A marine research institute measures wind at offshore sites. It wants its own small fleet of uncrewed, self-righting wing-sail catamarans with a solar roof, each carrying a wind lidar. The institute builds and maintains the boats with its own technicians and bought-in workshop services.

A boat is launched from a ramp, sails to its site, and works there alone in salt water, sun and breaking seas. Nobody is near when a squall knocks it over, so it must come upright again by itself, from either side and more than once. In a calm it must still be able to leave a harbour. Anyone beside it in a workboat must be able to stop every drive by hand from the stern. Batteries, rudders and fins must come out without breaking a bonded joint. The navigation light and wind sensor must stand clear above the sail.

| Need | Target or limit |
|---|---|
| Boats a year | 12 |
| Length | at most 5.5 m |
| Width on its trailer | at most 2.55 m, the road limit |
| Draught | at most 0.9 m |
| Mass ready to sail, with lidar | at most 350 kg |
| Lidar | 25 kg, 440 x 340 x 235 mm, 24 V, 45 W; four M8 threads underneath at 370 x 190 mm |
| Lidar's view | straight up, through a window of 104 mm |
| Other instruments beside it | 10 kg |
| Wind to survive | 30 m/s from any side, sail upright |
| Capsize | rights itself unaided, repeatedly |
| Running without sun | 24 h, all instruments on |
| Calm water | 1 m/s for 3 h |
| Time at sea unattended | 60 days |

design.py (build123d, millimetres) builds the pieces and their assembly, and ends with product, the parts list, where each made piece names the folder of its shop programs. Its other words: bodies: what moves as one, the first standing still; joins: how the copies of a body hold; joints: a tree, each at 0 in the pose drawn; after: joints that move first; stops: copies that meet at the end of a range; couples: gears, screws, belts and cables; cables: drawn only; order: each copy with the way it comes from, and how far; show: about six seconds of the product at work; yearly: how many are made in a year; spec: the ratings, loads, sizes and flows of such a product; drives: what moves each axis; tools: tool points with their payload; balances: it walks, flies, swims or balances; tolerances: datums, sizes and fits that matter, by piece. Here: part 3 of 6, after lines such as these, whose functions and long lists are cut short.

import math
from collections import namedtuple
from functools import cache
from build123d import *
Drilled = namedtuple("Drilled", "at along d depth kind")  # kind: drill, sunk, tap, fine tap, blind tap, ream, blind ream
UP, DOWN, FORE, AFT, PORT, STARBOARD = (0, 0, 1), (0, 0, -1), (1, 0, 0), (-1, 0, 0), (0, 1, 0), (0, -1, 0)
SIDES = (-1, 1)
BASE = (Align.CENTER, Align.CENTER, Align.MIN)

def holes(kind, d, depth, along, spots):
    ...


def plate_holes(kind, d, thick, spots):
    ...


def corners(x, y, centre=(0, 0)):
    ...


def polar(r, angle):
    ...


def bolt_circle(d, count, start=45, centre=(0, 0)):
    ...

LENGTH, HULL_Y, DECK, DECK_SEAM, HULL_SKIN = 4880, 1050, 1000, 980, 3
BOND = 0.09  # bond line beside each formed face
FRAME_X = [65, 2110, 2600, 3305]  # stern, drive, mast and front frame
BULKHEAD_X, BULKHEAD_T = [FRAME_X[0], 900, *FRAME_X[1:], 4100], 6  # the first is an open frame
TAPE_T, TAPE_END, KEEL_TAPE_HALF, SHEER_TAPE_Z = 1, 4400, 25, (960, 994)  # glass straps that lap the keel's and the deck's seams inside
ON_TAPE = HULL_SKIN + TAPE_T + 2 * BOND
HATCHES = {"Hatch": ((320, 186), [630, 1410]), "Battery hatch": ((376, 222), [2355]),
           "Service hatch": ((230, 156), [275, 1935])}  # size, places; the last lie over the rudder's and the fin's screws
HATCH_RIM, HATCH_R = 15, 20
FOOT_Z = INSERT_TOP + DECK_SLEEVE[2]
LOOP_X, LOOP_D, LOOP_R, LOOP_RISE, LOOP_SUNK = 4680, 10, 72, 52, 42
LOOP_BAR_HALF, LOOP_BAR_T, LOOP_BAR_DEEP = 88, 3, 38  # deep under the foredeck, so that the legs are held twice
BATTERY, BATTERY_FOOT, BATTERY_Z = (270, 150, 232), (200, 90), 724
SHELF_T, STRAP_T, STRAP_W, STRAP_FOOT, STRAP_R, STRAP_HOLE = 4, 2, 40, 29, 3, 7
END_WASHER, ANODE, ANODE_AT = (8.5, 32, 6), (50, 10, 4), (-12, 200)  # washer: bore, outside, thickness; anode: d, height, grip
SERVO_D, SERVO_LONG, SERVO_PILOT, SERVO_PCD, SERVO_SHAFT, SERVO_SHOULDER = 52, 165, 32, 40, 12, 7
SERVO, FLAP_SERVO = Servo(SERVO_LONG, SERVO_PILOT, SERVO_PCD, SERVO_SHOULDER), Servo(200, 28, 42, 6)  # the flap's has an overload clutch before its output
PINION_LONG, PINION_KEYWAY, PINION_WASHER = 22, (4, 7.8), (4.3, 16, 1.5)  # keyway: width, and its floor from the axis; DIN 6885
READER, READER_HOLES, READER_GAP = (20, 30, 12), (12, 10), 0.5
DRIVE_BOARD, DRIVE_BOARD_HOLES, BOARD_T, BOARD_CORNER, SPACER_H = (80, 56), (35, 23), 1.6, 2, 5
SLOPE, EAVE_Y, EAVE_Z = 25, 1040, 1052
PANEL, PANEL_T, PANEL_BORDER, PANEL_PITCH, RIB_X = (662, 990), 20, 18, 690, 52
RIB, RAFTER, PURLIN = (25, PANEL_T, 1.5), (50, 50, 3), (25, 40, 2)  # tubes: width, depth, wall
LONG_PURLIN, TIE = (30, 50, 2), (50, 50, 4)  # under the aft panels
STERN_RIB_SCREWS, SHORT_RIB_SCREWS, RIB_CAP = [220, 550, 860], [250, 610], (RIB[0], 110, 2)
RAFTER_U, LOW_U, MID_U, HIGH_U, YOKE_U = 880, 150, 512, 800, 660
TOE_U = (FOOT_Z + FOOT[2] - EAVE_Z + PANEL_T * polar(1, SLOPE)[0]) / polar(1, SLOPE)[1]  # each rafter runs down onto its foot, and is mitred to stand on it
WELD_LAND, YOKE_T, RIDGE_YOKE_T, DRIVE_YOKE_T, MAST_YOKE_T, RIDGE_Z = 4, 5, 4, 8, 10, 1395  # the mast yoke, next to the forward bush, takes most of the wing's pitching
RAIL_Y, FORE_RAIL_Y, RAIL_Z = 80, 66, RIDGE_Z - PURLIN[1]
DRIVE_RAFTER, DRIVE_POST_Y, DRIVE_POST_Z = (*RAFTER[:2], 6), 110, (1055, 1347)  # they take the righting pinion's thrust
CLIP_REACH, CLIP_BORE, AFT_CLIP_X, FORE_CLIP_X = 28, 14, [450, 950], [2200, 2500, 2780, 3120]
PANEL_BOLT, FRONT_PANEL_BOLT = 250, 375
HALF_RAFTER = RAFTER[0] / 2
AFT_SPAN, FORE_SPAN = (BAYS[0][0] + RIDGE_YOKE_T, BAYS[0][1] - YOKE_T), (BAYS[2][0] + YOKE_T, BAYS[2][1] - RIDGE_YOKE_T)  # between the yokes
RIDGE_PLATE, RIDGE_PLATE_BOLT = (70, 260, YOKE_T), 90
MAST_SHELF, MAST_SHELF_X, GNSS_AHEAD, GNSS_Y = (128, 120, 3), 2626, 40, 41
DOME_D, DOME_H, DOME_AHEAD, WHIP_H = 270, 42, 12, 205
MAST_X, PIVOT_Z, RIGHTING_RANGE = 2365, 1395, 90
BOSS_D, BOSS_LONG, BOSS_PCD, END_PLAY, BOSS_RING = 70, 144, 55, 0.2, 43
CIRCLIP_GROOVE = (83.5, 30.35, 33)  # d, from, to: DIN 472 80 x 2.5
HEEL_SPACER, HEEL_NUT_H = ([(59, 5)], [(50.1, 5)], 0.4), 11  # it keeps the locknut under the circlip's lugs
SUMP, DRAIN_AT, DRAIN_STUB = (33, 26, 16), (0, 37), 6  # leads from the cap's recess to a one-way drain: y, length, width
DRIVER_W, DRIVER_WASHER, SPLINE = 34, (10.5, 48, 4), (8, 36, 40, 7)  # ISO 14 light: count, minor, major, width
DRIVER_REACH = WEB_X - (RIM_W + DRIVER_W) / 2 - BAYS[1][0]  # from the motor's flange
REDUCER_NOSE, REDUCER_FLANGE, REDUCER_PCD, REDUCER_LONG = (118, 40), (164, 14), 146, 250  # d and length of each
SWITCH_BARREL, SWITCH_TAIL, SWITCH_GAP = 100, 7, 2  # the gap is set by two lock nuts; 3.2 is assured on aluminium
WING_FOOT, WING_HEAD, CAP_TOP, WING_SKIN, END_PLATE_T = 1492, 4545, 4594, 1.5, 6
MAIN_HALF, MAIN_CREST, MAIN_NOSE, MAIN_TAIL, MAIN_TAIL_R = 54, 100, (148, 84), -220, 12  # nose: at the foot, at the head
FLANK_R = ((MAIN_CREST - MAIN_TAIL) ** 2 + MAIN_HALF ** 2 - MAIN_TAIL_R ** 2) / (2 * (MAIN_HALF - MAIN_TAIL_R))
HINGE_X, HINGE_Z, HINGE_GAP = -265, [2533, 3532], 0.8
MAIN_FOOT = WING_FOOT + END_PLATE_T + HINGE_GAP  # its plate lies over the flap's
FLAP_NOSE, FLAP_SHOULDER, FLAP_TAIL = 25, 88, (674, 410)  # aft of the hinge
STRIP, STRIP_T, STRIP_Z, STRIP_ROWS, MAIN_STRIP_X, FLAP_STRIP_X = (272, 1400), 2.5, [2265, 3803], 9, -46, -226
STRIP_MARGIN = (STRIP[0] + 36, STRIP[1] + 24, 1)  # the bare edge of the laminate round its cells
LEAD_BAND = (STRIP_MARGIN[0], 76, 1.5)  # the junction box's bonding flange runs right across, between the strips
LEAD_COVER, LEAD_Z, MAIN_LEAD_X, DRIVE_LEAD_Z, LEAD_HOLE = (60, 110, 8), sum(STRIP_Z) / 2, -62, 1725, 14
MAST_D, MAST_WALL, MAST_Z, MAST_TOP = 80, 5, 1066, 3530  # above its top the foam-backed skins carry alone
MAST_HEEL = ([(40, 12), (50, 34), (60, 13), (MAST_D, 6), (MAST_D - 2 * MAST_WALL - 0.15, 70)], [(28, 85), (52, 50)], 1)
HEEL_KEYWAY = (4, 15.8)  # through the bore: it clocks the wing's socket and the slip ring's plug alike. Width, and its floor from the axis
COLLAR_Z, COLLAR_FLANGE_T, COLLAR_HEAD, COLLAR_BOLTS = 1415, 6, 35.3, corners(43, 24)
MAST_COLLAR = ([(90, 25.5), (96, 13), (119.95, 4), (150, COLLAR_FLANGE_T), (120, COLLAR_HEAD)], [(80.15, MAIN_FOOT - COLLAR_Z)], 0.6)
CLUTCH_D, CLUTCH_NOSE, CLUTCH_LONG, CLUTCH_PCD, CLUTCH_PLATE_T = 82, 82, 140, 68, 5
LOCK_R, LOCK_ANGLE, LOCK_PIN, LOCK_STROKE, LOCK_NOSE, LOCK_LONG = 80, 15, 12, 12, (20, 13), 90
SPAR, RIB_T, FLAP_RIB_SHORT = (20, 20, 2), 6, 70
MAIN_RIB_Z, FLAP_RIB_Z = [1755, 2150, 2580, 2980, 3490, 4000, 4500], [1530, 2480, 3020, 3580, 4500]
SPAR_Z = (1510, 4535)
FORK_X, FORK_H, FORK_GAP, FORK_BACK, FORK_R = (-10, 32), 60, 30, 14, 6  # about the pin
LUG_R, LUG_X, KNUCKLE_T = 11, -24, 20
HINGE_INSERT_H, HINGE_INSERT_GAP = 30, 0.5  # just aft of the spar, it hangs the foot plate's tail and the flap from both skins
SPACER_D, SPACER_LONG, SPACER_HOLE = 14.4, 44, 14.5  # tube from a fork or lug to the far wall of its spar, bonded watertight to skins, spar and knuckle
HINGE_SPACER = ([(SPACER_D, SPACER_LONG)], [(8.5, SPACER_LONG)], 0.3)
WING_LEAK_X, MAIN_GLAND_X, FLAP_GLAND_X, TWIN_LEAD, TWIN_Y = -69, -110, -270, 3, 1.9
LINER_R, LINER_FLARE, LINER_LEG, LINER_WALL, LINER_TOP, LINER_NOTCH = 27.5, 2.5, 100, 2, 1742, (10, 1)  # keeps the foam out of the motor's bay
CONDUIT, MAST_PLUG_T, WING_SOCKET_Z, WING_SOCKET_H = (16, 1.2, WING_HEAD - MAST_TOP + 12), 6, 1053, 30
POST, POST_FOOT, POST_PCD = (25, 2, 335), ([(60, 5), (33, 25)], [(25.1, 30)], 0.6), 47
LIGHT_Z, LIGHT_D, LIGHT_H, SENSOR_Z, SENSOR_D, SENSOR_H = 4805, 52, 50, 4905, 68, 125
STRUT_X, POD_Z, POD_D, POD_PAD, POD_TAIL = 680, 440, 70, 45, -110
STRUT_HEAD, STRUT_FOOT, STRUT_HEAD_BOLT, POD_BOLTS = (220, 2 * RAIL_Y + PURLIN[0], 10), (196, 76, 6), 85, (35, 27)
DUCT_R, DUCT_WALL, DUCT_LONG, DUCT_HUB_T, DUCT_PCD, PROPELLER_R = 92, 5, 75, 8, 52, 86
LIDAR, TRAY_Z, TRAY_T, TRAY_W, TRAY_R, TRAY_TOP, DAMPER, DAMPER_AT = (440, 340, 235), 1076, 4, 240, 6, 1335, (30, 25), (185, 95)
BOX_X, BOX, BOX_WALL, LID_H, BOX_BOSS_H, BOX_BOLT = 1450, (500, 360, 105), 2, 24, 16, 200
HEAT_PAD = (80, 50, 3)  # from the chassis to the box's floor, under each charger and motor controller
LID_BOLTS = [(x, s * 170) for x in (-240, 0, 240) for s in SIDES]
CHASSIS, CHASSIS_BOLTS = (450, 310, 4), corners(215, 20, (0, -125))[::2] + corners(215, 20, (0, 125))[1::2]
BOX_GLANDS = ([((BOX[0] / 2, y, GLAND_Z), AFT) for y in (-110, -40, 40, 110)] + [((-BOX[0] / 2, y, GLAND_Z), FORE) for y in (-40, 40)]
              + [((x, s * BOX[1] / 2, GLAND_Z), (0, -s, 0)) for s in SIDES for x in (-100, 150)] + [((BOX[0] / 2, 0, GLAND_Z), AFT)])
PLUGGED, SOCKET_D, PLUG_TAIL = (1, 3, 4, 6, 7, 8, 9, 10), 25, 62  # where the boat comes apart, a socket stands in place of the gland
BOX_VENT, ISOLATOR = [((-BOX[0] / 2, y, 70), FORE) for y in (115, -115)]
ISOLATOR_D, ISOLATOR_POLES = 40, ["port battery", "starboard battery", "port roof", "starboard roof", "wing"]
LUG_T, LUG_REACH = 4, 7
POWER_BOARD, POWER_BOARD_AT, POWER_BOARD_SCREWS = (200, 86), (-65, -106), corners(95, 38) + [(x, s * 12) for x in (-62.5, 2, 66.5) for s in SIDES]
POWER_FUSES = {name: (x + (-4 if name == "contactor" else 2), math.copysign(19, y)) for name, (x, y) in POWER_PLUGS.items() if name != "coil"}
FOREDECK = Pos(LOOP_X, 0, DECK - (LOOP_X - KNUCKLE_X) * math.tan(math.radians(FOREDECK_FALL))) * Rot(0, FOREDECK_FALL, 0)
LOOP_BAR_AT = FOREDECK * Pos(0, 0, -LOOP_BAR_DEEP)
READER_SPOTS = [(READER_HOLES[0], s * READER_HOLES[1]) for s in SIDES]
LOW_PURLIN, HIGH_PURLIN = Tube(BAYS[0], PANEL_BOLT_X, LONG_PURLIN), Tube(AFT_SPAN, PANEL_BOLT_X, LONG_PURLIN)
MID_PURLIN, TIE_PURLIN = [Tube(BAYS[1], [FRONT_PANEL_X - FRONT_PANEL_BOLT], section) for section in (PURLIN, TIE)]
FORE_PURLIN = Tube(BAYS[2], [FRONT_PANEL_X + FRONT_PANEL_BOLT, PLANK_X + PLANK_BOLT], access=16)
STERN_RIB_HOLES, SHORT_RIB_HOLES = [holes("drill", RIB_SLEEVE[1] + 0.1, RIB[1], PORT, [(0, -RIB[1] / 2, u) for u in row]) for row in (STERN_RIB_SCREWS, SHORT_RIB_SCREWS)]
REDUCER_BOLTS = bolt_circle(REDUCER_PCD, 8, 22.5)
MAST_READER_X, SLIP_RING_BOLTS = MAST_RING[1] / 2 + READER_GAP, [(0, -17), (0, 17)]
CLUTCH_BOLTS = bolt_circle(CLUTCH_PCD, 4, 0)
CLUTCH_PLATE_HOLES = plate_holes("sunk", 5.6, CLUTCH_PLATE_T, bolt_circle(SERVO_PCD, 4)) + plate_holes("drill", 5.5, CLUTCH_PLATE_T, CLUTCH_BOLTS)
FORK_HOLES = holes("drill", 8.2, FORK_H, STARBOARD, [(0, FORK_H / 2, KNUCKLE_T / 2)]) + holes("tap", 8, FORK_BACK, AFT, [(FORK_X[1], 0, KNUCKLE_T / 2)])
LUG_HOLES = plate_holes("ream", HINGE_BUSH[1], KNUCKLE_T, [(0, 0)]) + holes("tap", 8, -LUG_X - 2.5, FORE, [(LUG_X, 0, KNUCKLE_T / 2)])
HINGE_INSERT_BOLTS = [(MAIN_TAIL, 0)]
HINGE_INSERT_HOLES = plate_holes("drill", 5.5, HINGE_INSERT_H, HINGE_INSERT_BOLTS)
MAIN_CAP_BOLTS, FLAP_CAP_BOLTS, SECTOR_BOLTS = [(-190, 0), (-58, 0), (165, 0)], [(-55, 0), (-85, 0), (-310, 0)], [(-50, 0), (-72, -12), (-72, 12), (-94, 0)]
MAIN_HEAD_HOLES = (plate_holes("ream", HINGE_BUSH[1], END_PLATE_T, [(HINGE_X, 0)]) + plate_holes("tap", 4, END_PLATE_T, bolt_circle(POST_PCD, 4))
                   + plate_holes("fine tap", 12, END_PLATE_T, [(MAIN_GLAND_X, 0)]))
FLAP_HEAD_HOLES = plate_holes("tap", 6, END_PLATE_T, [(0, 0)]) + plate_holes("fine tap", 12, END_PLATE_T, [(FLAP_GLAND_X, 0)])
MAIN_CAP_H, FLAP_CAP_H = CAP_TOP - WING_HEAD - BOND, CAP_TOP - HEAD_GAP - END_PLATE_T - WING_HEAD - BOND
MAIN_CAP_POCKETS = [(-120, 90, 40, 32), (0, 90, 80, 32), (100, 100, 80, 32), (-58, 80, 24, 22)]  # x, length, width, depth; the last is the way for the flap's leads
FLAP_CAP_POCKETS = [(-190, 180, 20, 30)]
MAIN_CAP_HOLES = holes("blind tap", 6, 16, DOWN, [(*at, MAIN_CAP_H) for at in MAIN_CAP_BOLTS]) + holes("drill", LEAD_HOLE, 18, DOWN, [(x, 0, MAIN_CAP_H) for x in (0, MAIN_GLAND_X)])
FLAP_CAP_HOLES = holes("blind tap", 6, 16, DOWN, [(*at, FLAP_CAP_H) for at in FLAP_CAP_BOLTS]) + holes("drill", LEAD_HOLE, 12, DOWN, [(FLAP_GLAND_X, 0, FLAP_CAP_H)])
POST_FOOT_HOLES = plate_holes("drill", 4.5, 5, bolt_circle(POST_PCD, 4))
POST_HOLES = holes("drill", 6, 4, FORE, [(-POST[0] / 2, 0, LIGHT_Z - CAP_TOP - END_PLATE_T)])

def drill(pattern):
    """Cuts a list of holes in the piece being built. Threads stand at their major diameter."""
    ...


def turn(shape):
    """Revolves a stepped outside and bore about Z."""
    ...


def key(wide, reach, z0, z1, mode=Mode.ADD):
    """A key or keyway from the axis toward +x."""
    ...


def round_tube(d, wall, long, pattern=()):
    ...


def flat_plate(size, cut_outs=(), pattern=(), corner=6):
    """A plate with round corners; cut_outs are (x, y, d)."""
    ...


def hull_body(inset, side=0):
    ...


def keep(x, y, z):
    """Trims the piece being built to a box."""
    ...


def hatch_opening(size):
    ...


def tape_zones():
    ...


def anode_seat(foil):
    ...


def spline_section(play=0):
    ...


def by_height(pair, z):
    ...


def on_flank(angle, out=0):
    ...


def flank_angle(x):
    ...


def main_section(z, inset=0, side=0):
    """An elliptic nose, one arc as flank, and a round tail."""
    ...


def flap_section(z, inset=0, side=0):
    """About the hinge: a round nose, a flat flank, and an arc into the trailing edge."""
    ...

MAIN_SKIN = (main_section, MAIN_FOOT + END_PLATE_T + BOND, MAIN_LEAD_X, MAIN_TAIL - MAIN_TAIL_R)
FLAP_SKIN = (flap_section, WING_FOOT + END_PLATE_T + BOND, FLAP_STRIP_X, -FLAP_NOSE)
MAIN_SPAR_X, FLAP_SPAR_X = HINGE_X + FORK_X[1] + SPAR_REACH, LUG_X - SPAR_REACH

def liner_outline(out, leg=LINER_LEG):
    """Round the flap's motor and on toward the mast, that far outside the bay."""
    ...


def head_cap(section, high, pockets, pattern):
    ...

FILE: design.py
@cache
def make_main_cap():
    return head_cap(main_section, MAIN_CAP_H, MAIN_CAP_POCKETS, MAIN_CAP_HOLES)


@cache
def make_flap_cap():
    return head_cap(flap_section, FLAP_CAP_H, FLAP_CAP_POCKETS, FLAP_CAP_HOLES)


def head_plate(lobes, bolts, pattern):
    """A link round its lobes (x, r), from the aft end on."""
    with BuildPart() as plate:
        with BuildSketch():
            for (a, p), (b, q) in zip(lobes, lobes[1:]):
                lean = math.degrees(math.acos((p - q) / (b - a)))
                ends = [Vector(x, 0) + Vector(polar(r, s * lean)) for x, r, s in ((a, p, -1), (b, q, -1), (b, q, 1), (a, p, 1))]
                Polygon(*ends, align=None)
            for x, r in lobes:
                with Locations((x, 0)):
                    Circle(r)
            for x, y, d in bolts:
                with Locations((x, y)):
                    Circle(d / 2, mode=Mode.SUBTRACT)
        extrude(amount=END_PLATE_T, dir=UP)
        drill(pattern)
    return plate.part


@cache
def make_main_head_plate():
    return head_plate([(HINGE_X, 12), (0, 36), (MAIN_CAP_BOLTS[-1][0], 14)], [(*at, 6.6) for at in MAIN_CAP_BOLTS] + [(0, 0, LEAD_HOLE)], MAIN_HEAD_HOLES)


@cache
def make_flap_head_plate():
    return head_plate([(FLAP_CAP_BOLTS[-1][0], 10), (FLAP_CAP_BOLTS[1][0], 18), (0, 12)], [(*at, 6.6) for at in FLAP_CAP_BOLTS], FLAP_HEAD_HOLES)


def fork_outline():
    with BuildSketch() as outline:
        with Locations((sum(FORK_X) / 2, 0)):
            RectangleRounded(FORK_X[1] - FORK_X[0], FORK_H, 3)
        with Locations((FORK_X[1] - FORK_BACK, 0)):
            RectangleRounded(FORK_H, FORK_GAP, FORK_R, align=(Align.MAX, Align.CENTER), mode=Mode.SUBTRACT)
    return outline.sketch


def lug_outline():
    with BuildSketch() as outline:
        Circle(LUG_R)
        Rectangle(-LUG_X, 2 * LUG_R, align=(Align.MAX, Align.CENTER))
    return outline.sketch


HINGE_INSERT_Z, HINGE_INSERT_FRONT = MAIN_FOOT + END_PLATE_T, MAIN_SPAR_X - SPAR[0] / 2 - HINGE_INSERT_GAP


def hinge_insert_outline():
    """The main element's tail, inside its skins."""
    with BuildSketch() as outline:
        add(Face(main_section(MAIN_FOOT, WING_SKIN + BOND)))
        with Locations((HINGE_INSERT_FRONT, 0)):
            Rectangle(HINGE_INSERT_FRONT - HINGE_X, 2 * MAIN_HALF, align=(Align.MAX, Align.CENTER), mode=Mode.INTERSECT)
    return outline.sketch


def knuckle(outline, pattern):
    with BuildPart() as block:
        extrude(outline, KNUCKLE_T, dir=UP)
        drill(pattern)
    return block.part


@cache
def make_hinge_fork():
    return knuckle(fork_outline(), FORK_HOLES)


@cache
def make_hinge_lug():
    return knuckle(lug_outline(), LUG_HOLES)


@cache
def make_hinge_insert():
    with BuildPart() as insert:
        extrude(hinge_insert_outline(), HINGE_INSERT_H, dir=UP)
        drill(HINGE_INSERT_HOLES)
    return insert.part


@cache
def make_hinge_spacer():
    with BuildPart() as spacer:
        turn(HINGE_SPACER)
    return spacer.part


@cache
def make_masthead_post():
    return round_tube(*POST, POST_HOLES)


@cache
def make_post_foot():
    with BuildPart() as foot:
        turn(POST_FOOT)
        drill(POST_FOOT_HOLES)
    return foot.part


@cache
def make_drive_board():
    return flat_plate((*DRIVE_BOARD, BOARD_T), [(*at, 3.2) for at in corners(*DRIVE_BOARD_HOLES)], corner=BOARD_CORNER)


@cache
def make_power_board():
    return flat_plate((*POWER_BOARD, BOARD_T), [(*at, 3.2) for at in POWER_BOARD_SCREWS] + [(*at, 2.4) for at in POWER_FUSES.values()], corner=BOARD_CORNER)


# ---------------------------------------------------------------- bought parts, to their catalogue sizes

CAP_HEAD = {3: (5.5, 2.5), 4: (7, 3), 5: (8.5, 4), 6: (10, 5), 8: (13, 6), 10: (16, 8), 12: (18, 10)}  # head, key
NUT = {6: (10, 7), 8: (13, 9.2), 10: (16, 11.4)}  # across flats, height
WASHER_T, RETAINER = 1.6, 0.06  # play that retaining compound fills


def disc(d, z0, z1, mode=Mode.ADD):
    with Locations((0, 0, z0)):
        Cylinder(d / 2, z1 - z0, align=BASE, mode=mode)


def hexagon(flats, z0, z1, mode=Mode.ADD):
    with BuildSketch(Plane.XY.offset(z0)) as six:
        RegularPolygon(flats / 2, 6, major_radius=False)
    extrude(six.sketch, z1 - z0, mode=mode)


@cache
def make_ring(bore, outside, high):
    with BuildPart() as ring:
        disc(outside, 0, high)
        disc(bore, 0, high, Mode.SUBTRACT)
    return ring.part


@cache
def make_cap_screw(d, long):
    head, key = CAP_HEAD[d]
    with BuildPart() as screw:
        disc(head, 0, d)
        disc(d, -long, 0)
        hexagon(key, 0.45 * d, d, Mode.SUBTRACT)
    return screw.part


@cache
def make_sunk_screw(d, long):
    with BuildPart() as screw:
        Cone(d / 2, 1.12 * d, 0.62 * d, align=(Align.CENTER, Align.CENTER, Align.MAX))
        disc(d, -long, 0)
        hexagon(0.625 * d, -0.4 * d, 0, Mode.SUBTRACT)
    return screw.part


@cache
def make_button_screw(d, long):
    with BuildPart() as screw:
        disc(1.75 * d, 0, 0.55 * d)
        fillet(screw.edges().sort_by(Axis.Z)[-1], 0.45 * d)
        disc(d, -long, 0)
        hexagon(2 * d / 3, 0.2 * d, 0.55 * d, Mode.SUBTRACT)
    return screw.part


@cache
def make_flange_screw(long):
    with BuildPart() as screw:
        disc(10, 0, 3.3)
        fillet(screw.edges().sort_by(Axis.Z)[-1], 2)
        disc(13.6, 0, 1.2)
        disc(6, -long, 0)
        hexagon(4, 1.2, 3.3, Mode.SUBTRACT)
    return screw.part


@cache
def make_tapping_screw():
    with BuildPart() as screw:
        disc(9.1, 0, 4)
        fillet(screw.edges().sort_by(Axis.Z)[-1], 2)
        disc(4.8, -32, 0)
        hexagon(3.5, 1.8, 4, Mode.SUBTRACT)
    return screw.part


@cache
def make_hinge_pin(shoulder):
    with BuildPart() as screw:
        disc(13, 0, 5.5)
        disc(7.98, -shoulder, 0)
        disc(6, -shoulder - 11, -shoulder)
        hexagon(4, 2.2, 5.5, Mode.SUBTRACT)
    return screw.part


@cache
def make_lock_nut(d):
    flats, high = NUT[d]
    with BuildPart() as nut:
        hexagon(flats, 0, 0.74 * high)
        disc(0.93 * flats, 0, high)
        disc(d, 0, high, Mode.SUBTRACT)
    return nut.part


@cache
def make_thin_nut(d, flats, high):
    with BuildPart() as nut:
        hexagon(flats, 0, high)
        disc(d, 0, high, Mode.SUBTRACT)
    return nut.part


@cache
def make_clinch_nut():
    with BuildPart() as nut:
        disc(11, 0, 4)
        disc(8.7, -0.9, 0)
        disc(6, -1, 4, Mode.SUBTRACT)
    return nut.part


@cache
def make_dowel(d, long):
    with BuildPart() as pin:
        disc(d, 0, long)
        chamfer(pin.edges().filter_by(GeomType.CIRCLE), d / 10)
    return pin.part


STUB = {12: 8, 20: 10, SOCKET_D: 10, ISOLATOR_D: 10}  # thread length of glands, vents and sockets


@cache
def make_gland(d, twin=False):
    with BuildPart() as gland:
        hexagon(d + 3 + (d > 12), 0, 3.5)
        disc(d, -STUB[d], 5.5)
        disc(1.33 * d, 5.5, 13 + 0.75 * d)
        fillet(gland.edges().filter_by(GeomType.CIRCLE).sort_by(Axis.Z)[-1], d / 5)
        with Locations([(0, s * TWIN_Y) for s in SIDES] if twin else (0, 0)):
            disc(TWIN_LEAD + 0.1 if twin else 0.58 * d, -STUB[d], 40, Mode.SUBTRACT)
    return gland.part


@cache
def make_socket():
    with BuildPart() as socket:
        hexagon(30, 0, 4)
        disc(SOCKET_D, -STUB[SOCKET_D], 0)
        disc(24, 4, 18)
    return socket.part


@cache
def make_plug():
    with BuildPart() as plug:
        disc(31, 6, 26)  # coupling ring
        disc(25, 26, PLUG_TAIL)
        fillet(plug.edges().sort_by(Axis.Z)[-1], 4)
        disc(24, 6, 18, Mode.SUBTRACT)
    return plug.part


@cache
def make_isolator():
    with BuildPart() as switch:
        disc(ISOLATOR_D, -STUB[ISOLATOR_D], 0)
        hexagon(46, 0, 6)
        disc(56, 6, 76)
        with Locations((0, 0, 76)):
            add(make_block((50, 14, 20), 5))
    return switch.part


@cache
def make_vent():
    with BuildPart() as vent:
        hexagon(24, 0, 4)
        disc(20, -STUB[20], 0)
        disc(23, 4, 11)
        disc(10, -STUB[20], 6, Mode.SUBTRACT)
    return vent.part


@cache
def make_drain():
    with BuildPart() as drain:
        hexagon(17, 0, 4)
        disc(12, -DRAIN_STUB, 9)
        disc(5, -DRAIN_STUB, 6, Mode.SUBTRACT)
    return drain.part


@cache
def make_bush(size):
    bore, outside, long, flange, thick = size
    with BuildPart() as bush:
        disc(flange, 0, thick)
        disc(outside, thick - long, 0)
        disc(bore + 0.06, -long, thick, Mode.SUBTRACT)
    return bush.part


def revolved(points):
    with BuildPart() as ring:
        with BuildSketch(Plane.XZ):
            Polygon(*points, align=None)
        revolve(axis=Axis.Z)
    return ring.part


@cache
def make_ball_ring(size, outer):
    """One ring of a sealed ball bearing; the inner one carries the balls and seals."""
    r, big, wide = size[0] / 2, size[1] / 2, size[2]
    a, b = r + 0.3 * (big - r), r + 0.72 * (big - r)
    if outer:
        return revolved([(b, 0), (big, 0), (big, wide), (b, wide), (b, 0.75 * wide), (b + 1, wide / 2), (b, wide / 4)])
    return revolved([(r, 0), (a, 0), (a, 0.6), (b - 0.04, 0.6), (b - 0.04, wide / 4), (b + 0.96, wide / 2), (b - 0.04, 0.75 * wide), (b - 0.04, wide - 0.6), (a, wide - 0.6), (a, wide), (r, wide)])


@cache
def make_lip_seal(bore, outside, wide):
    r, big = bore / 2, outside / 2
    return revolved([(r + 0.6, 0), (big, 0), (big, wide), (big - 1.5, wide), (big - 1.5, 1.5), (r + 2.5, 1.5), (r + 2.5, wide - 1), (r + 1, wide - 1), (r, wide - 2.5), (r + 0.6, 2)])


@cache
def make_v_ring():
    r = 0.975 * MAST_COLLAR[0][1][0] / 2  # as sold: it is stretched on, and its lip is bent by the cover
    return revolved([(r, -7), (r + 2.5, -7), (r + 5.5, -11), (r + 7, -11), (r + 4, -5.5), (r + 6, -5.5), (r + 6, 0), (r, 0)])


@cache
def make_o_ring(size):
    with BuildPart() as ring:
        Torus(sum(size) / 2, size[1] / 2)
    return ring.part


@cache
def make_heel_nut():
    with BuildPart() as nut:
        add(revolved([(25, 0), (35, 0), (35, 8.4), (30.5, HEEL_NUT_H), (25, HEEL_NUT_H)]))
        with PolarLocations(35, 4):
            Box(5, 6, 30, mode=Mode.SUBTRACT)
    return nut.part


@cache
def make_circlip():
    with BuildPart() as clip:
        disc(CIRCLIP_GROOVE[0], 0, 2.5)
        with Locations((1.5, 0)):
            disc(72.5, 0, 2.5, Mode.SUBTRACT)
        with Locations([polar(37.3, s * 13) for s in SIDES]):  # its lugs
            disc(8.1, 0, 2.5)
            disc(3, 0, 2.5, Mode.SUBTRACT)
        Box(50, 10, 6, align=(Align.MIN, Align.CENTER, Align.CENTER), mode=Mode.SUBTRACT)
    return clip.part


@cache
def make_anode():
    d, high, grip = ANODE
    with BuildPart() as anode:
        disc(d, 0, high)
        fillet(anode.edges().sort_by(Axis.Z)[-1], high - 1)
        disc(6.6, 0, high, Mode.SUBTRACT)
        disc(16, grip, high, Mode.SUBTRACT)
    return anode.part


@cache
def make_grommet(hole):
    with BuildPart() as grommet:
        disc(hole + 4, 0, 1.5)
        disc(1.03 * hole, -6, 0)
        disc(hole - 3, -6, 1.5, Mode.SUBTRACT)
    return grommet.part


@cache
def make_cable_clip():
    with BuildPart() as clip:
        add(make_block((20, 20, 3), 3))
        disc(6, 0, CLIP_REACH - CLIP_BORE / 2 - 1)
        with Locations(Plane.YZ.offset(-4).location * Pos(0, CLIP_REACH)):
            add(make_ring(CLIP_BORE, CLIP_BORE + 5, 8))
    return clip.part


@cache
def make_reserve_foam():  # it backs the bow's skin and beds the loop's bar
    with BuildPart() as tapes:
        extrude(Plane.YZ.offset(BULKHEAD_X[-1]) * tape_zones(), TAPE_END + BOND - BULKHEAD_X[-1], dir=FORE)
        add(hull_body(ON_TAPE), mode=Mode.SUBTRACT)
    with BuildPart() as foam:
        add(hull_body(HULL_SKIN + BOND))
        keep((BULKHEAD_X[-1] + BULKHEAD_T / 2 + BOND, LENGTH), (-200, 200), (0, DECK))
        add(tapes.part, mode=Mode.SUBTRACT)
        with Locations(LOOP_BAR_AT * Pos(0, 0, LOOP_BAR_T / 2)):
            Box(2 * (LOOP_BAR_HALF + BOND), 200, LOOP_BAR_T + 2 * BOND, mode=Mode.SUBTRACT)
        with Locations([FOREDECK * Pos(s * LOOP_R, 0) for s in SIDES]):
            Cylinder(LOOP_D / 2 + BOND, 2 * (LOOP_SUNK + BOND), mode=Mode.SUBTRACT)
    return foam.part


def pour(kind, spar_x, rib_spans, way):
    """Foam fills the whole element, round its spar, its ribs and the hinges' spacers and screws. It backs the skins and leaves water no room. The solar leads are laid first, and cast in."""
    section, foot, _, _ = kind
    add(Solid.make_loft([Pos(0, 0, z) * section(z, WING_SKIN + BOND) for z in (foot, WING_HEAD)], ruled=True))
    for z, (aft, fore) in rib_spans:
        with Locations(((aft + fore) / 2, 0, z + RIB_T / 2)):
            Box(fore - aft + 2 * BOND, 200, RIB_T + 2 * BOND, mode=Mode.SUBTRACT)
    with Locations((spar_x, 0, sum(SPAR_Z) / 2)):
        Box(SPAR[0] + 2 * BOND, SPAR[1] + 2 * BOND, SPAR_Z[1] - SPAR_Z[0] + 2 * BOND, mode=Mode.SUBTRACT)
    for d, long, toward in ((16.2, SPAR[0] / 2 + 10, way), (SPACER_HOLE, SPACER_LONG, -way)):
        drill(holes("drill", d, long, (toward, 0, 0), [(spar_x, 0, z) for z in HINGE_Z]))


@cache
def make_main_core():
    with BuildPart() as foam:
        pour(MAIN_SKIN, MAIN_SPAR_X, [(z, (MAIN_SPAR_X, MAIN_CREST)) for z in MAIN_RIB_Z], 1)
        disc(MAST_D + 2 * BOND, 0, MAST_TOP + BOND, Mode.SUBTRACT)
        disc(CONDUIT[0] + 2 * BOND, MAST_TOP, CAP_TOP, Mode.SUBTRACT)
        extrude(Pos(0, 0, MAIN_FOOT) * liner_outline(LINER_WALL + BOND, LINER_LEG + BOND), LINER_TOP + BOND - MAIN_FOOT, dir=UP, mode=Mode.SUBTRACT)
        drill(holes("drill", 10.2, END_PLATE_T + 6.1, UP, [(*at, MAIN_FOOT) for at in COLLAR_BOLTS if at[0] > 0]))
        with Locations((HINGE_INSERT_FRONT + HINGE_INSERT_GAP, 0, HINGE_INSERT_Z)):
            Box(HINGE_INSERT_FRONT - HINGE_X, 2 * MAIN_HALF, HINGE_INSERT_H + BOND, align=(Align.MAX, Align.CENTER, Align.MIN), mode=Mode.SUBTRACT)
        drill(holes("drill", 8.7, HINGE_INSERT_H + 5.1, UP, [(*at, HINGE_INSERT_Z) for at in HINGE_INSERT_BOLTS]))
    return foam.part


@cache
def make_flap_core():
    with BuildPart() as foam:
        pour(FLAP_SKIN, FLAP_SPAR_X, [(z, (FLAP_RIB_SHORT - by_height(FLAP_TAIL, z), 0)) for z in FLAP_RIB_Z], -1)
    return foam.part


def make_encoder_ring(size):
    return make_ring(size[0] + RETAINER, *size[1:])


@cache
def make_reader():
    with BuildPart() as reader:
        Box(*READER, align=(Align.MIN, Align.CENTER, Align.MIN))
        drill(plate_holes("drill", 3.4, READER[2], READER_SPOTS))
    return reader.part


@cache
def make_slip_ring_stator():
    with BuildPart() as stator:
        disc(44, 0, 3)
        disc(25, 0, 50)
        drill(plate_holes("drill", 3.4, 3, SLIP_RING_BOLTS))
    return stator.part


@cache
def make_slip_ring_rotor():
    with BuildPart() as rotor:
        disc(10, 50, 52)
        disc(1.02 * MAST_HEEL[1][0][0], 52, 56)  # its rubber collar
        disc(MAST_HEEL[1][0][0] - 0.2, 56, 62)  # its pilot, whose key is turned into the heel's keyway by hand, before the collar grips
        key(HEEL_KEYWAY[0] - 0.1, HEEL_KEYWAY[1] - 0.2, 52, 62)
        disc(16, 62, 74)  # its plug
    return rotor.part


@cache
def make_wing_socket():
    with BuildPart() as socket:
        disc(MAST_HEEL[1][0][0] - 0.1, 0, WING_SOCKET_H)
        key(HEEL_KEYWAY[0] - 0.1, HEEL_KEYWAY[1] - 0.05, 0, WING_SOCKET_H)
        disc(16.06, 0, 12, Mode.SUBTRACT)
    return socket.part


def servo_holes(size):
    return holes("tap", 5, 10, DOWN, [(*at, 0) for at in bolt_circle(size.pcd, 4)])


def servo_end(size):
    return holes("tap", 4, 10, DOWN, [(0, 0, size.shoulder + PINION_LONG - 0.5)])


SERVO_SIZE, SERVO_HOLES, SERVO_END = {"Wing": SERVO, "Flap": FLAP_SERVO, "Rudder": SERVO}, servo_holes(SERVO), servo_end(SERVO)


@cache
def make_servo_case(size=SERVO):
    with BuildPart() as case:
        disc(SERVO_D, 93 - size.long, 0)
        disc(SERVO_D - 0.6, 25 - size.long, 93 - size.long)
        disc(SERVO_D - 4, -size.long, 25 - size.long)
        disc(size.pilot, 0, 3)
        disc(15.06, -8, 3, Mode.SUBTRACT)
        drill(servo_holes(size))
    return case.part


@cache
def make_servo_shaft(size=SERVO):
    with BuildPart() as shaft:
        disc(15, -8, size.shoulder)
        disc(SERVO_SHAFT - 0.02, 0, servo_end(size)[0].at[2])
        with BuildSketch(Plane.YZ):
            with Locations((0, size.shoulder + PINION_LONG / 2)):
                SlotOverall(20, PINION_KEYWAY[0] - 0.02, rotation=90)
        extrude(amount=PINION_KEYWAY[1] - 0.3)
        drill(servo_end(size))
    return shaft.part


CLUTCH_HOLES = holes("tap", 5, 10, UP, [(*at, -CLUTCH_LONG) for at in CLUTCH_BOLTS])


@cache
def make_clutch_case():
    with BuildPart() as case:
        disc(SERVO_D, -CLUTCH_NOSE, 0)
        disc(CLUTCH_D, -CLUTCH_LONG, -CLUTCH_NOSE)
        disc(SERVO_PILOT, 0, 3)
        disc(15.06, -CLUTCH_LONG, 3, Mode.SUBTRACT)
        disc(30.06, -CLUTCH_LONG, 36 - CLUTCH_LONG, Mode.SUBTRACT)
        drill(SERVO_HOLES + CLUTCH_HOLES)
    return case.part


@cache
def make_clutch_shaft():
    """Its outer end is the motors' own; its hub takes the motor's keyed shaft."""
    seat = SERVO_SHOULDER - CLUTCH_LONG - CLUTCH_PLATE_T
    with BuildPart() as shaft:
        add(make_servo_shaft())
        disc(15, seat, -8)
        disc(30, seat, 35.96 - CLUTCH_LONG)
        disc(SERVO_SHAFT, seat, seat + PINION_LONG, Mode.SUBTRACT)
        with Locations((0, 0, seat)):
            Box(PINION_KEYWAY[1], PINION_KEYWAY[0], PINION_LONG, align=(Align.MIN, Align.CENTER, Align.MIN), mode=Mode.SUBTRACT)
    return shaft.part


LOCK_CHAMBER = (-48, -30)


@cache
def make_lock_case():
    with BuildPart() as case:
        disc(28, 10 - LOCK_LONG, 0)
        hexagon(22, -LOCK_LONG, 10 - LOCK_LONG)
        disc(LOCK_NOSE[0], 0, LOCK_NOSE[1])
        disc(LOCK_PIN + 0.06, LOCK_CHAMBER[1], LOCK_NOSE[1], Mode.SUBTRACT)
        disc(18.1, *LOCK_CHAMBER, Mode.SUBTRACT)
    return case.part


@cache
def make_lock_pin():
    with BuildPart() as pin:
        disc(LOCK_PIN, LOCK_CHAMBER[0], LOCK_NOSE[1] + 1.5)
        chamfer(pin.edges().sort_by(Axis.Z)[-1], 2)
        disc(18, LOCK_CHAMBER[0], LOCK_CHAMBER[1] - LOCK_STROKE)
    return pin.part

REDUCER_HOLES = holes("drill", 9, REDUCER_FLANGE[1], UP, [(*at, -REDUCER_FLANGE[1]) for at in REDUCER_BOLTS])
REDUCER_END = holes("tap", 10, 20, DOWN, [(0, 0, DRIVER_REACH + DRIVER_W - 0.5)])


@cache
def make_righting_motor():
    with BuildPart() as case:
        disc(REDUCER_NOSE[0] - 0.05, 0, REDUCER_NOSE[1])
        disc(REDUCER_FLANGE[0], -REDUCER_FLANGE[1], 0)
        disc(124, -85, -REDUCER_FLANGE[1])
        disc(80, -205, -85)
        disc(76, -REDUCER_LONG, -205)
        disc(60.06, 16, REDUCER_NOSE[1], Mode.SUBTRACT)
        disc(70.06, 16, 28, Mode.SUBTRACT)
        drill(REDUCER_HOLES)
    return case.part


@cache
def make_righting_output():
    with BuildPart() as shaft:
        disc(60, 16.04, DRIVER_REACH)
        disc(70, 16.04, 27.96)
        extrude(Pos(0, 0, DRIVER_REACH) * spline_section(0.1), DRIVER_W - 0.5, dir=UP)
        drill(REDUCER_END)
    return shaft.part


@cache
def make_limit_switch():
    with BuildPart() as switch:
        disc(12, 0, SWITCH_BARREL)
        disc(9, SWITCH_BARREL, SWITCH_BARREL + SWITCH_TAIL)
    return switch.part


POD_HOLES = holes("tap", 6, 12, DOWN, [(*at, POD_PAD) for at in corners(*POD_BOLTS)]) + holes("tap", 4, 10, FORE, [(POD_TAIL, *at) for at in bolt_circle(DUCT_PCD, 4)])
PROPELLER_Z, PROPELLER_HUB, POD_SHAFT = 16, 32, 62


@cache
def make_pod():
    with BuildPart() as pod:
        with Locations(Plane.YZ):
            disc(POD_D, POD_TAIL, 125)
        fillet(pod.edges().filter_by(GeomType.CIRCLE).sort_by(Axis.X)[-1], POD_D / 2 - 2)
        with BuildSketch(Plane.XY.offset(POD_PAD - 16)):
            RectangleRounded(110, STRUT_FOOT[1], 14)
        extrude(amount=16)
        with Locations(Plane.YZ):
            disc(12.06, POD_TAIL, POD_TAIL + 20, Mode.SUBTRACT)
        drill(POD_HOLES)
    return pod.part


@cache
def make_pod_shaft():
    with BuildPart() as shaft:
        disc(12, -20, PROPELLER_Z)
        disc(10, PROPELLER_Z, POD_SHAFT)
        with Locations((0, 0, PROPELLER_Z + 3)):
            Cylinder(1.5, 22, rotation=(90, 0, 0))  # drive pin
    return shaft.part


@cache
def make_propeller():
    blade_pitch, sections = 110, []
    for r, chord, thick in ((12, 24, 5), (36, 40, 4), (62, 48, 3), (80, 34, 2), (PROPELLER_R, 14, 1.4)):
        lens = Wire([Edge.make_three_point_arc((-s * chord / 2, 0), (0, s * thick / 2), (s * chord / 2, 0)) for s in SIDES])
        sections.append(Plane.YZ.offset(r) * Rot(0, 0, math.degrees(math.atan2(blade_pitch, 2 * math.pi * r))) * lens)
    blade = Solid.make_loft(sections)
    with BuildPart() as propeller:
        disc(36, 0, PROPELLER_HUB)
        fillet(propeller.edges().sort_by(Axis.Z)[-1], 4)
        with Locations((0, 0, 17)):
            with PolarLocations(0, 3, 30):
                add(blade)
        disc(10.1, 0, PROPELLER_HUB, Mode.SUBTRACT)
        Box(3.1, 23, 5, align=BASE, mode=Mode.SUBTRACT)
    return propeller.part


# Roof panels lie with their face on z = 0
AFT_PANEL = (PANEL, (4, 9), [(s * PANEL_BOLT, u - PANEL[1] / 2) for s in SIDES for u in (LOW_U, HIGH_U)])
FRONT_PANEL = (PANEL[::-1], (6, 4), [(s * FRONT_PANEL_BOLT, u - PANEL[0] / 2) for s in SIDES for u in (LOW_U, MID_U)])
CELL_T = 1


def panel_holes(kind):
    return holes("tap", 6, 14, UP, [(*at, -PANEL_T) for at in kind[2]])


@cache
def make_panel_frame(front):
    size, _, bolts = kind = FRONT_PANEL if front else AFT_PANEL
    with BuildPart() as frame:
        with Locations((0, 0, -PANEL_T)):
            Box(*size, PANEL_T - CELL_T, align=BASE)
            Box(size[0] - 2 * PANEL_BORDER, size[1] - 2 * PANEL_BORDER, PANEL_T - 4, align=BASE, mode=Mode.SUBTRACT)
            with Locations([(0, y) for _, y in bolts[:2]]):
                Box(size[0], PURLIN[0], PANEL_T - CELL_T, align=BASE)
        drill(panel_holes(kind))
    return frame.part


@cache
def make_panel_cells(front):
    size, (columns, rows), _ = FRONT_PANEL if front else AFT_PANEL
    wide, high = (v - 2 * PANEL_BORDER for v in size)
    with BuildPart() as cells:
        with Locations((0, 0, -CELL_T)):
            Box(wide, high, CELL_T, align=BASE)
            with GridLocations(wide / columns, 0, columns - 1, 1):
                Box(6, high - 8, CELL_T, align=BASE, mode=Mode.SUBTRACT)
            with GridLocations(wide / columns, high / rows, columns, rows - 1):
                Box(wide / columns - 12, 4, CELL_T, align=BASE, mode=Mode.SUBTRACT)
    return cells.part


def flank_band(x, wide, inner, outer):
    """A strip of the main element's flank, centred on x."""
    half = math.degrees(wide / 2 / FLANK_R)
    angles = [flank_angle(x) + k * half for k in (-1, 0, 1)]
    with BuildSketch() as band:
        with BuildLine():
            for out in (inner, outer):
                ThreePointArc([on_flank(a, out) for a in angles])
            for a in angles[::2]:
                Line(on_flank(a, inner), on_flank(a, outer))
        make_face()
    return band.sketch


@cache
def make_main_strip():
    with BuildPart() as strip:
        extrude(flank_band(MAIN_STRIP_X, STRIP[0], BOND, STRIP_T), STRIP[1] / 2, both=True)
        extrude(flank_band(MAIN_STRIP_X, 2.5, -1, STRIP_T + 1), STRIP[1] / 2 - 8, both=True, mode=Mode.SUBTRACT)
        score = extrude(flank_band(MAIN_STRIP_X, STRIP[0] + 2, STRIP_T - 0.4, STRIP_T + 1), 1.5, both=True, mode=Mode.PRIVATE)
        with Locations([(0, 0, STRIP[1] * (k / STRIP_ROWS - 0.5)) for k in range(1, STRIP_ROWS)]):
            add(score, mode=Mode.SUBTRACT)
    return strip.part


@cache
def make_flap_strip():
    with BuildPart() as strip:
        Box(*STRIP, STRIP_T, align=BASE)
        Box(2.5, STRIP[1] - 16, STRIP_T, align=BASE, mode=Mode.SUBTRACT)
        with Locations((0, 0, STRIP_T)):
            with GridLocations(0, STRIP[1] / STRIP_ROWS, 1, STRIP_ROWS - 1):
                Box(STRIP[0], 3, 0.8, mode=Mode.SUBTRACT)
    return strip.part


@cache
def make_main_margin():
    with BuildPart() as margin:
        extrude(flank_band(MAIN_STRIP_X, STRIP_MARGIN[0], BOND, STRIP_MARGIN[2]), STRIP_MARGIN[1] / 2, both=True)
        extrude(flank_band(MAIN_STRIP_X, STRIP[0], -1, STRIP_T), STRIP[1] / 2, both=True, mode=Mode.SUBTRACT)
    return margin.part


@cache
def make_flap_margin():
    with BuildPart() as margin:
        Box(*STRIP_MARGIN, align=BASE)
        Box(*STRIP, STRIP_T, align=BASE, mode=Mode.SUBTRACT)
    return margin.part


@cache
def make_main_junction():
    with BuildPart() as box:
        for wide, high, thick in (LEAD_COVER, LEAD_BAND):
            extrude(flank_band(MAIN_STRIP_X, wide, BOND, thick), high / 2, both=True)
    return box.part


@cache
def make_flap_junction():
    with BuildPart() as box:
        add(make_block(LEAD_COVER, 4))
        Box(*LEAD_BAND, align=BASE)
    return box.part


@cache
def make_block(size, corner):
    with BuildPart() as block:
        with BuildSketch():
            RectangleRounded(size[0], size[1], corner)
        extrude(amount=size[2])
    return block.part


@cache
def make_hatch_frame(kind):
    size = HATCHES[kind][0]
    long, wide = hatch_opening(size)
    with BuildPart() as frame:
        with BuildSketch():
            RectangleRounded(*size, HATCH_R + HATCH_RIM)
        extrude(amount=8)
        with BuildSketch():
            RectangleRounded(long - 1, wide - 1, HATCH_R)
        extrude(amount=-8)
        with BuildSketch():
            RectangleRounded(long - 5, wide - 5, HATCH_R - 2)
        extrude(amount=8, both=True, mode=Mode.SUBTRACT)
    return frame.part


@cache
def make_hatch_lid(kind):
    long, wide = HATCHES[kind][0]
    with BuildPart() as lid:
        with BuildSketch(Plane.XY.offset(8)):
            RectangleRounded(long - 4, wide - 4, HATCH_R + HATCH_RIM - 2)
        extrude(amount=12)
        fillet(lid.edges().group_by(Axis.Z)[-1], 5)
        with Locations([(s * (long / 2 - 50), 0, 20) for s in SIDES]):
            Box(22, 60, 10, mode=Mode.SUBTRACT)  # latch handles lie in these
    return lid.part


BATTERY_POSTS = [(-100, s * 50) for s in SIDES]


@cache
def make_battery():
    with BuildPart() as battery:
        add(make_block(BATTERY, 12))
        fillet(battery.edges().group_by(Axis.Z)[-1], 4)
        with Locations((0, 0, -SHELF_T)):
            add(make_block((*BATTERY_FOOT, SHELF_T), 10))
        with Locations([(*at, BATTERY[2]) for at in BATTERY_POSTS]):
            Cylinder(9, 10, align=BASE)
        for s in SIDES:  # a bar across a well, to lift it by
            with Locations((25, s * 48, BATTERY[2])):
                Box(110, 42, 60, mode=Mode.SUBTRACT)
                Box(112, 12, 10, align=(Align.CENTER, Align.CENTER, Align.MAX))
    return battery.part


LIDAR_HOLES = holes("tap", 8, 14, UP, [(*at, 0) for at in corners(*DAMPER_AT)])


@cache
def make_lidar():
    with BuildPart() as lidar:
        add(make_block(LIDAR, 30))
        fillet(lidar.edges().group_by(Axis.Z)[-1], 12)
        disc(124, LIDAR[2], LIDAR[2] + 10)
        drill(LIDAR_HOLES)
    return lidar.part


@cache
def make_lidar_window():
    with BuildPart() as window:
        disc(104, LIDAR[2] + 10, LIDAR[2] + 13)
    return window.part


@cache
def make_damper():
    with BuildPart() as damper:
        disc(DAMPER[0], 0, DAMPER[1])
        disc(8, DAMPER[1], DAMPER[1] + 12)
        disc(8, 0, 10, Mode.SUBTRACT)
    return damper.part


DOME_HOLES = holes("tap", 6, 12, UP, [(-DOME_AHEAD, s * RIDGE_PLATE_BOLT, 0) for s in SIDES])


@cache
def make_dome_base():
    with BuildPart() as drum:
        disc(DOME_D - 6, 0, DOME_H - 4)
        drill(DOME_HOLES)
    return drum.part


@cache
def make_dome_lid():
    return revolved([(0, DOME_H - 4), (DOME_D / 2, DOME_H - 4), (DOME_D / 2, DOME_H), (30, DOME_H + 8), (12, DOME_H + 12), (9, DOME_H + 30), (0, DOME_H + 32)])


@cache
def make_whip():
    with BuildPart() as whip:
        disc(22, 0, WHIP_H)
        fillet(whip.edges().sort_by(Axis.Z)[-1], 8)
        disc(32, 0, 24)
        disc(12, -14, 0)
    return whip.part


@cache
def make_gnss_antenna():
    with BuildPart() as puck:
        disc(38, 0, 18)
        fillet(puck.edges().sort_by(Axis.Z)[-1], 10)
        disc(5, 0, 9, Mode.SUBTRACT)
    return puck.part


@cache
def make_stop_button():
    with BuildPart() as button:
        disc(40, 14, 28)
        fillet(button.edges().sort_by(Axis.Z)[-1], 7)
        disc(28, 0, 14)
        disc(22, -26, 0)
    return button.part


@cache
def make_light():
    with BuildPart() as light:
        disc(LIGHT_D, -LIGHT_H / 2, LIGHT_H / 2)
        fillet(light.edges().filter_by(GeomType.CIRCLE), 6)
        disc(POST[0] + 0.1, -LIGHT_H, LIGHT_H, Mode.SUBTRACT)
    return light.part


@cache
def make_weather_sensor():
    with BuildPart() as sensor:
        add(revolved([(0, 0), (18, 0), (18, 28), (SENSOR_D / 2, 42), (SENSOR_D / 2, 78), (0, 78)]))
        with Locations((0, 0, 78)):
            with PolarLocations(SENSOR_D / 2 - 6, 4, 45):
                Cylinder(3, 14, align=BASE)
        add(revolved([(0, 92), (SENSOR_D / 2, 92), (SENSOR_D / 2, 108), (24, 120), (0, SENSOR_H)]))
        disc(POST[0] + 0.1, 0, CAP_TOP + END_PLATE_T + POST[2] - SENSOR_Z, Mode.SUBTRACT)
    return sensor.part


BOX_PORTS = [Drilled(at, along, SOCKET_D if k in PLUGGED else 20, 6, "fine tap") for k, (at, along) in enumerate(BOX_GLANDS)]
BOX_PORTS += [Drilled(*BOX_VENT, 20, 6, "fine tap"), Drilled(*ISOLATOR, ISOLATOR_D, 6, "fine tap")]
BOX_HOLES = (holes("tap", 6, 13, UP, [(*at, 0) for at in corners(BOX_BOLT, RAIL_Y)]) + holes("tap", 5, 12, DOWN, [(*at, BOX_BOSS_H) for at in CHASSIS_BOLTS])
             + holes("tap", 5, 14, DOWN, [(*at, BOX[2]) for at in LID_BOLTS]) + BOX_PORTS)
BOX_FLOOR = BOX_BOSS_H - HEAT_PAD[2]  # it stands off the rails on four feet, so that the air reaches it


def box_shell(foot, top):
    with Locations((0, 0, foot)):
        add(make_block((BOX[0], BOX[1], top - foot), 10))
    with Locations((0, 0, foot + BOX_WALL)):
        add(make_block((BOX[0] - 2 * BOX_WALL, BOX[1] - 2 * BOX_WALL, top), 10 - BOX_WALL), mode=Mode.SUBTRACT)
    with Locations(LID_BOLTS):
        disc(17, foot, top)


@cache
def make_box_base():
    with BuildPart() as base:
        box_shell(BOX_FLOOR - BOX_WALL, BOX[2])
        with Locations(corners(BOX_BOLT, RAIL_Y)):
            disc(18, 0, BOX_BOSS_H)
        with Locations(CHASSIS_BOLTS):
            disc(14, 2, BOX_BOSS_H)
        for h in BOX_PORTS:
            with Locations(Plane(h.at, z_dir=h.along)):
                disc(h.d + 10, 0, h.depth)
        drill(BOX_HOLES)
    return base.part


@cache
def make_box_lid():
    with BuildPart() as lid:
        box_shell(0, LID_H)
        drill(plate_holes("drill", 5.5, LID_H, LID_BOLTS))
    return lid.part


@cache
def make_device(size):
    with BuildPart() as unit:
        add(make_block(size, 5))
        Box(size[0] / 2, size[1] + 4 * LUG_REACH, LUG_T, align=BASE)
        with Locations((0, -size[1] / 2, size[2])):
            Box(size[0] - 16, 24, 20, mode=Mode.SUBTRACT)  # step for the terminals
        drill(plate_holes("drill", 4.5, LUG_T, [(0, s * (size[1] / 2 + LUG_REACH)) for s in SIDES]))
    return unit.part


# ---------------------------------------------------------------- where each copy stands, what holds it and when it goes in

AT, BODIES, JOINS = {}, {"frame": []}, []


def put(piece, at, body="frame"):
    """Notes one copy and gives its name."""
    AT.setdefault(piece, []).append(at)
    BODIES.setdefault(body, []).append(f"{piece}-{len(AT[piece])}")
    return BODIES[body][-1]


def facing(at, way):
    """A place whose z axis points that way."""
    return Plane(at, z_dir=way).location


def screws(piece, on, pattern, grip=0, body="frame"):
    """One screw in each hole of a pattern, with its head grip before the hole's mouth."""
    return [put(piece, on * facing(Vector(h.at) - Vector(h.along) * grip, -Vector(h.along)), body) for h in pattern]


def join(kind, copy, *others):
    JOINS.extend([copy, other, kind] for other in others)


def step(copies, way=None, travel=60, on=Location()):
    """Copies come in from a way, which is given in the coordinates of on."""
    copies = [copies] if isinstance(copies, str) else copies
    if way is None:
        return {"put": copies}
    return {"put": copies, "from": [round(v, 5) for v in (on * Pos(way)).position - on.position], "travel": travel}


def group(name, steps, *coming):
    return [{"group": name, "steps": steps}, step("@" + name, *coming)]


def across(x):
    """For plates that are drawn in (y, z)."""
    return Plane.YZ.offset(x).location


def roof(side, x, u=0, n=0):
    return Pos(x, side * EAVE_Y, EAVE_Z) * Rot(0, 0, 90 + 90 * side) * Rot(SLOPE, 0, 0) * Pos(0, u, n)


def lengthwise(side, x, u, n):
    """On the roof, with x forward on both sides."""
    return roof(side, x, u, n) * Rot(0, 0, 90 + 90 * side)


def on_deck(side, x, z):
    """Over a hull's centreline, with y outboard."""
    return Pos(x, side * HULL_Y, z) * Rot(0, 0, 90 - 90 * side)


def under_purlin(x):
    """Under the upper purlins of the port side's forward bays, facing down."""
    return lengthwise(1, x, MID_U, -PANEL_T - (TIE if x < FRAME_X[2] else PURLIN)[1]) * Rot(180, 0, 0)


def board_on(piece, at, spots, body="frame"):
    """A circuit board on spacers, screwed to the face that at lies on."""
    return [step([put("Spacer M3", at * Pos(*spot), body) for spot in spots], UP, 20, at), step(put(piece, at * Pos(0, 0, SPACER_H), body), UP, 20, at),
            step(screws("Screw M3x12", at, plate_holes("drill", 3, 0, spots), SPACER_H + BOARD_T, body), UP, 20, at)]


def reader_on(piece, at, screw, way, body="frame"):
    return [step(put(piece, at, body), way, 20, at), step(screws(screw, at, plate_holes("drill", 3, READER[2], READER_SPOTS), 0, body), UP, 25, at)]


def clutched(motor, at, turned, body, rotor):
    """The wing's motor, screwed to the back of its clutch."""
    plate_at, clutch = at * Pos(0, 0, -CLUTCH_LONG - CLUTCH_PLATE_T), [put("Wing clutch", at, body), put("Wing clutch shaft", turned, rotor)]
    return group("wing drive", [step(motor), step(put("Clutch plate", plate_at, body), UP, 40), step(screws("Sunk screw M5x12", plate_at, CLUTCH_PLATE_HOLES[:4], 0, body), UP, 20),
                                step(clutch, UP, 40), step(screws("Screw M5x12", at, CLUTCH_HOLES, CLUTCH_PLATE_T, body), DOWN, 20)], DOWN, 130)


def gear_motor(kind, at, screw, plate_t, body, rotor, phase=0, teeth_inward=False):
    """A gear motor behind its plate, and the keyed pinion before it. at lies on its face, with x toward the wheel."""
    turned, back = at * Rot(0, 0, phase), Pos(0, 0, -(CLUTCH_LONG + CLUTCH_PLATE_T) * (kind == "Wing"))
    motor, end = [put(f"{kind} motor", at * back, body), put(f"{kind} motor shaft", turned * back, rotor)], turned * Pos(0, 0, SERVO_SIZE[kind].shoulder + PINION_LONG)
    pinion = put("Pinion", end * Rot(180, 0, 0) if teeth_inward else end * Pos(0, 0, -PINION_LONG), rotor)
    GEARED[rotor] = (*motor, pinion)
    return [*(clutched(motor, at, turned, body, rotor) if kind == "Wing" else [step(motor, DOWN, 35, at)]), step(screws(screw, at, servo_holes(SERVO_SIZE[kind]), plate_t, body), UP, 20, at), step(pinion, UP, 30, at),
            step(put("Pinion washer", end, rotor), UP, 10, at), step(put("Button screw M4x10", end * Pos(0, 0, PINION_WASHER[2]), rotor), UP, 15, at)]


def anodes(foil, at, hole, screw, body="frame"):
    """A zinc on the bare seat of each flank of a foil, bolted through."""
    x, _, z = hole[0].at
    flanks = [at * facing((x, s * anode_seat(foil), z), (0, s, 0)) for s in SIDES]
    return [*(step(put("Anode", flank, body), UP, 20, flank) for flank in flanks),
            *(step(put(piece, flank * Pos(0, 0, ANODE[2]), body), UP, 55, flank) for piece, flank in zip((screw, "Nut M6"), flanks))]


def build_roof_frame():
    """Four cranked frames, tied by purlins and rails: TIG welded in a jig, then painted. Feet, purlins and rails are drilled and both bosses are line bored after welding."""
    rafters, feet, yokes, bosses, frames = {}, {}, {}, {}, []
    for k, x in enumerate(FRAME_X):
        kinds = [("Ridge yoke", "Ridge yoke"), ("Bearing yoke", "Drive yoke"), ("Mast yoke", "Tray yoke"), ("Ridge yoke", "Ridge yoke")][k]
        yokes[k] = [put(kinds[0], across(x - HALF_RAFTER - (RIDGE_YOKE_T, YOKE_T, MAST_YOKE_T, RIDGE_YOKE_T)[k])), put(kinds[1], across(x + HALF_RAFTER))]
        steps = [step(yokes[k][0])]
        for s in SIDES:
            rafters[k, s] = put(["Rafter", "Drive rafter", "Mast rafter", "Rafter"][k], roof(s, x, TOE_U, -PANEL_T - RAFTER[1] / 2) * Rot(-90, 0, 0))
            feet[k, s] = put("Frame foot", on_deck(s, x, FOOT_Z))
            join("weld", rafters[k, s], *yokes[k], feet[k, s])
            steps += [step(rafters[k, s], FORE), step(feet[k, s], DOWN)]
            if k == 1:
                post = put("Drive post", Pos(x, s * DRIVE_POST_Y, DRIVE_POST_Z[0]))
                join("weld", post, *yokes[k])
                steps.append(step(post, FORE))
        steps.append(step(yokes[k][1], FORE))
        if k in (1, 2):
            bosses[k] = put("Pivot boss", BOSS_AT[k - 1])
            join("weld", bosses[k], *yokes[k])
            steps.append(step(bosses[k], DOWN, 160, BOSS_AT[k - 1]))
        if k != 1:
            top = put("Mast shelf", Pos(MAST_SHELF_X, 0, PIVOT_Z + BOSS_RING)) if k == 2 else put("Ridge plate", Pos(x, 0, RIDGE_Z))
            join("weld", top, *yokes[k])
            steps.append(step(top, UP))
        frames.append(group(f"frame {k + 1}", steps, FORE if k else None, 100))
    order, purlins = frames[0], {}
    bays = [[("Low purlin", LOW_PURLIN, LOW_U), ("High purlin", HIGH_PURLIN, HIGH_U)], [("Mid purlin", MID_PURLIN, LOW_U), ("Tie purlin", TIE_PURLIN, MID_U)],
            [("Fore purlin", FORE_PURLIN, u) for u in (LOW_U, MID_U)]]
    for k, bay in enumerate(bays):
        tubes, between_yokes = [], (yokes[k][1], yokes[k + 1][0])
        for s in SIDES:
            for piece, tube, u in bay:
                tubes.append(put(piece, lengthwise(s, sum(tube.span) / 2, u, -PANEL_T - tube.section[1] / 2)))
                purlins.setdefault((k, s), []).append(tubes[-1])
                join("weld", tubes[-1], *(between_yokes if u > YOKE_U else (rafters[k, s], rafters[k + 1, s])))
            if k != 1:
                tubes.append(put("Fore rail" if k else "Aft rail", Pos(sum(FORE_SPAN if k else AFT_SPAN) / 2, s * (FORE_RAIL_Y if k else RAIL_Y), RAIL_Z + PURLIN[1] / 2)))
                join("weld", tubes[-1], *between_yokes)
        order += [step(tubes, FORE)] + frames[k + 1]
    for s in SIDES:
        seats = [roof(s, RIB_X + k * PANEL_PITCH, 0, -PANEL_T / 2) * Rot(-90, 0, 0) for k in range(4)]
        ribs = [put(f"{kind} rib", seat) for kind, seat in zip(("Stern", "Roof", "Roof", "Short"), seats)]
        for rib, under in zip(ribs, ([rafters[0, s]], purlins[0, s], purlins[0, s], [rafters[1, s]])):
            join("weld", rib, *under)
        caps = [put("Rib cap", roof(s, RIB_X + k * PANEL_PITCH, PANEL[1] - RIB_CAP[1] / 2)) for k in (1, 2)]
        JOINS.extend([*pair, "glue"] for pair in zip(caps, ribs[1:]))
        order += [step(ribs, UP, 40, roof(s, 0)), step(caps, UP, 10, roof(s, 0)),
                  *(step(screws(piece, seats[0], STERN_RIB_HOLES, grip) + screws(piece, seats[-1], SHORT_RIB_HOLES, grip), UP, 40, roof(s, 0)) for piece, grip in (("Rib sleeve", -RIB[1]), ("Tapping screw", 0)))]
    aft = [put("Cable clip", Pos(x, -RAIL_Y, RAIL_Z) * Rot(180, 0, 0)) for x in AFT_CLIP_X]
    join("glue", "Aft rail-1", *aft)
    fore = [put("Cable clip", under_purlin(x)) for x in FORE_CLIP_X]
    for clip, x in zip(fore, FORE_CLIP_X):
        join("glue", clip, purlins[1 + (x > FRAME_X[2]), 1][1])
    return order + [step(aft + fore, DOWN, 20)]


def build_foil(name, piece, tip, at, bars, pattern, body, *more):
    """A fin or rudder blade with its bars bonded and pinned in."""
    blade, cap = put(piece, at, body), put(tip, at * Pos(0, 0, -BOND), body)
    pins = [put("Dowel 6x24", at * facing(Vector(h.at[0], -12, h.at[2]), PORT), body) for h in pattern]
    join("glue", blade, cap, *bars)
    for k, pin in enumerate(pins):
        join("press", pin, blade, bars[k % len(bars)])
    return group(name, [step(blade), step(bars, UP, 300), step(pins, STARBOARD, 40), step(cap, DOWN, 30), *more], DOWN, 260)
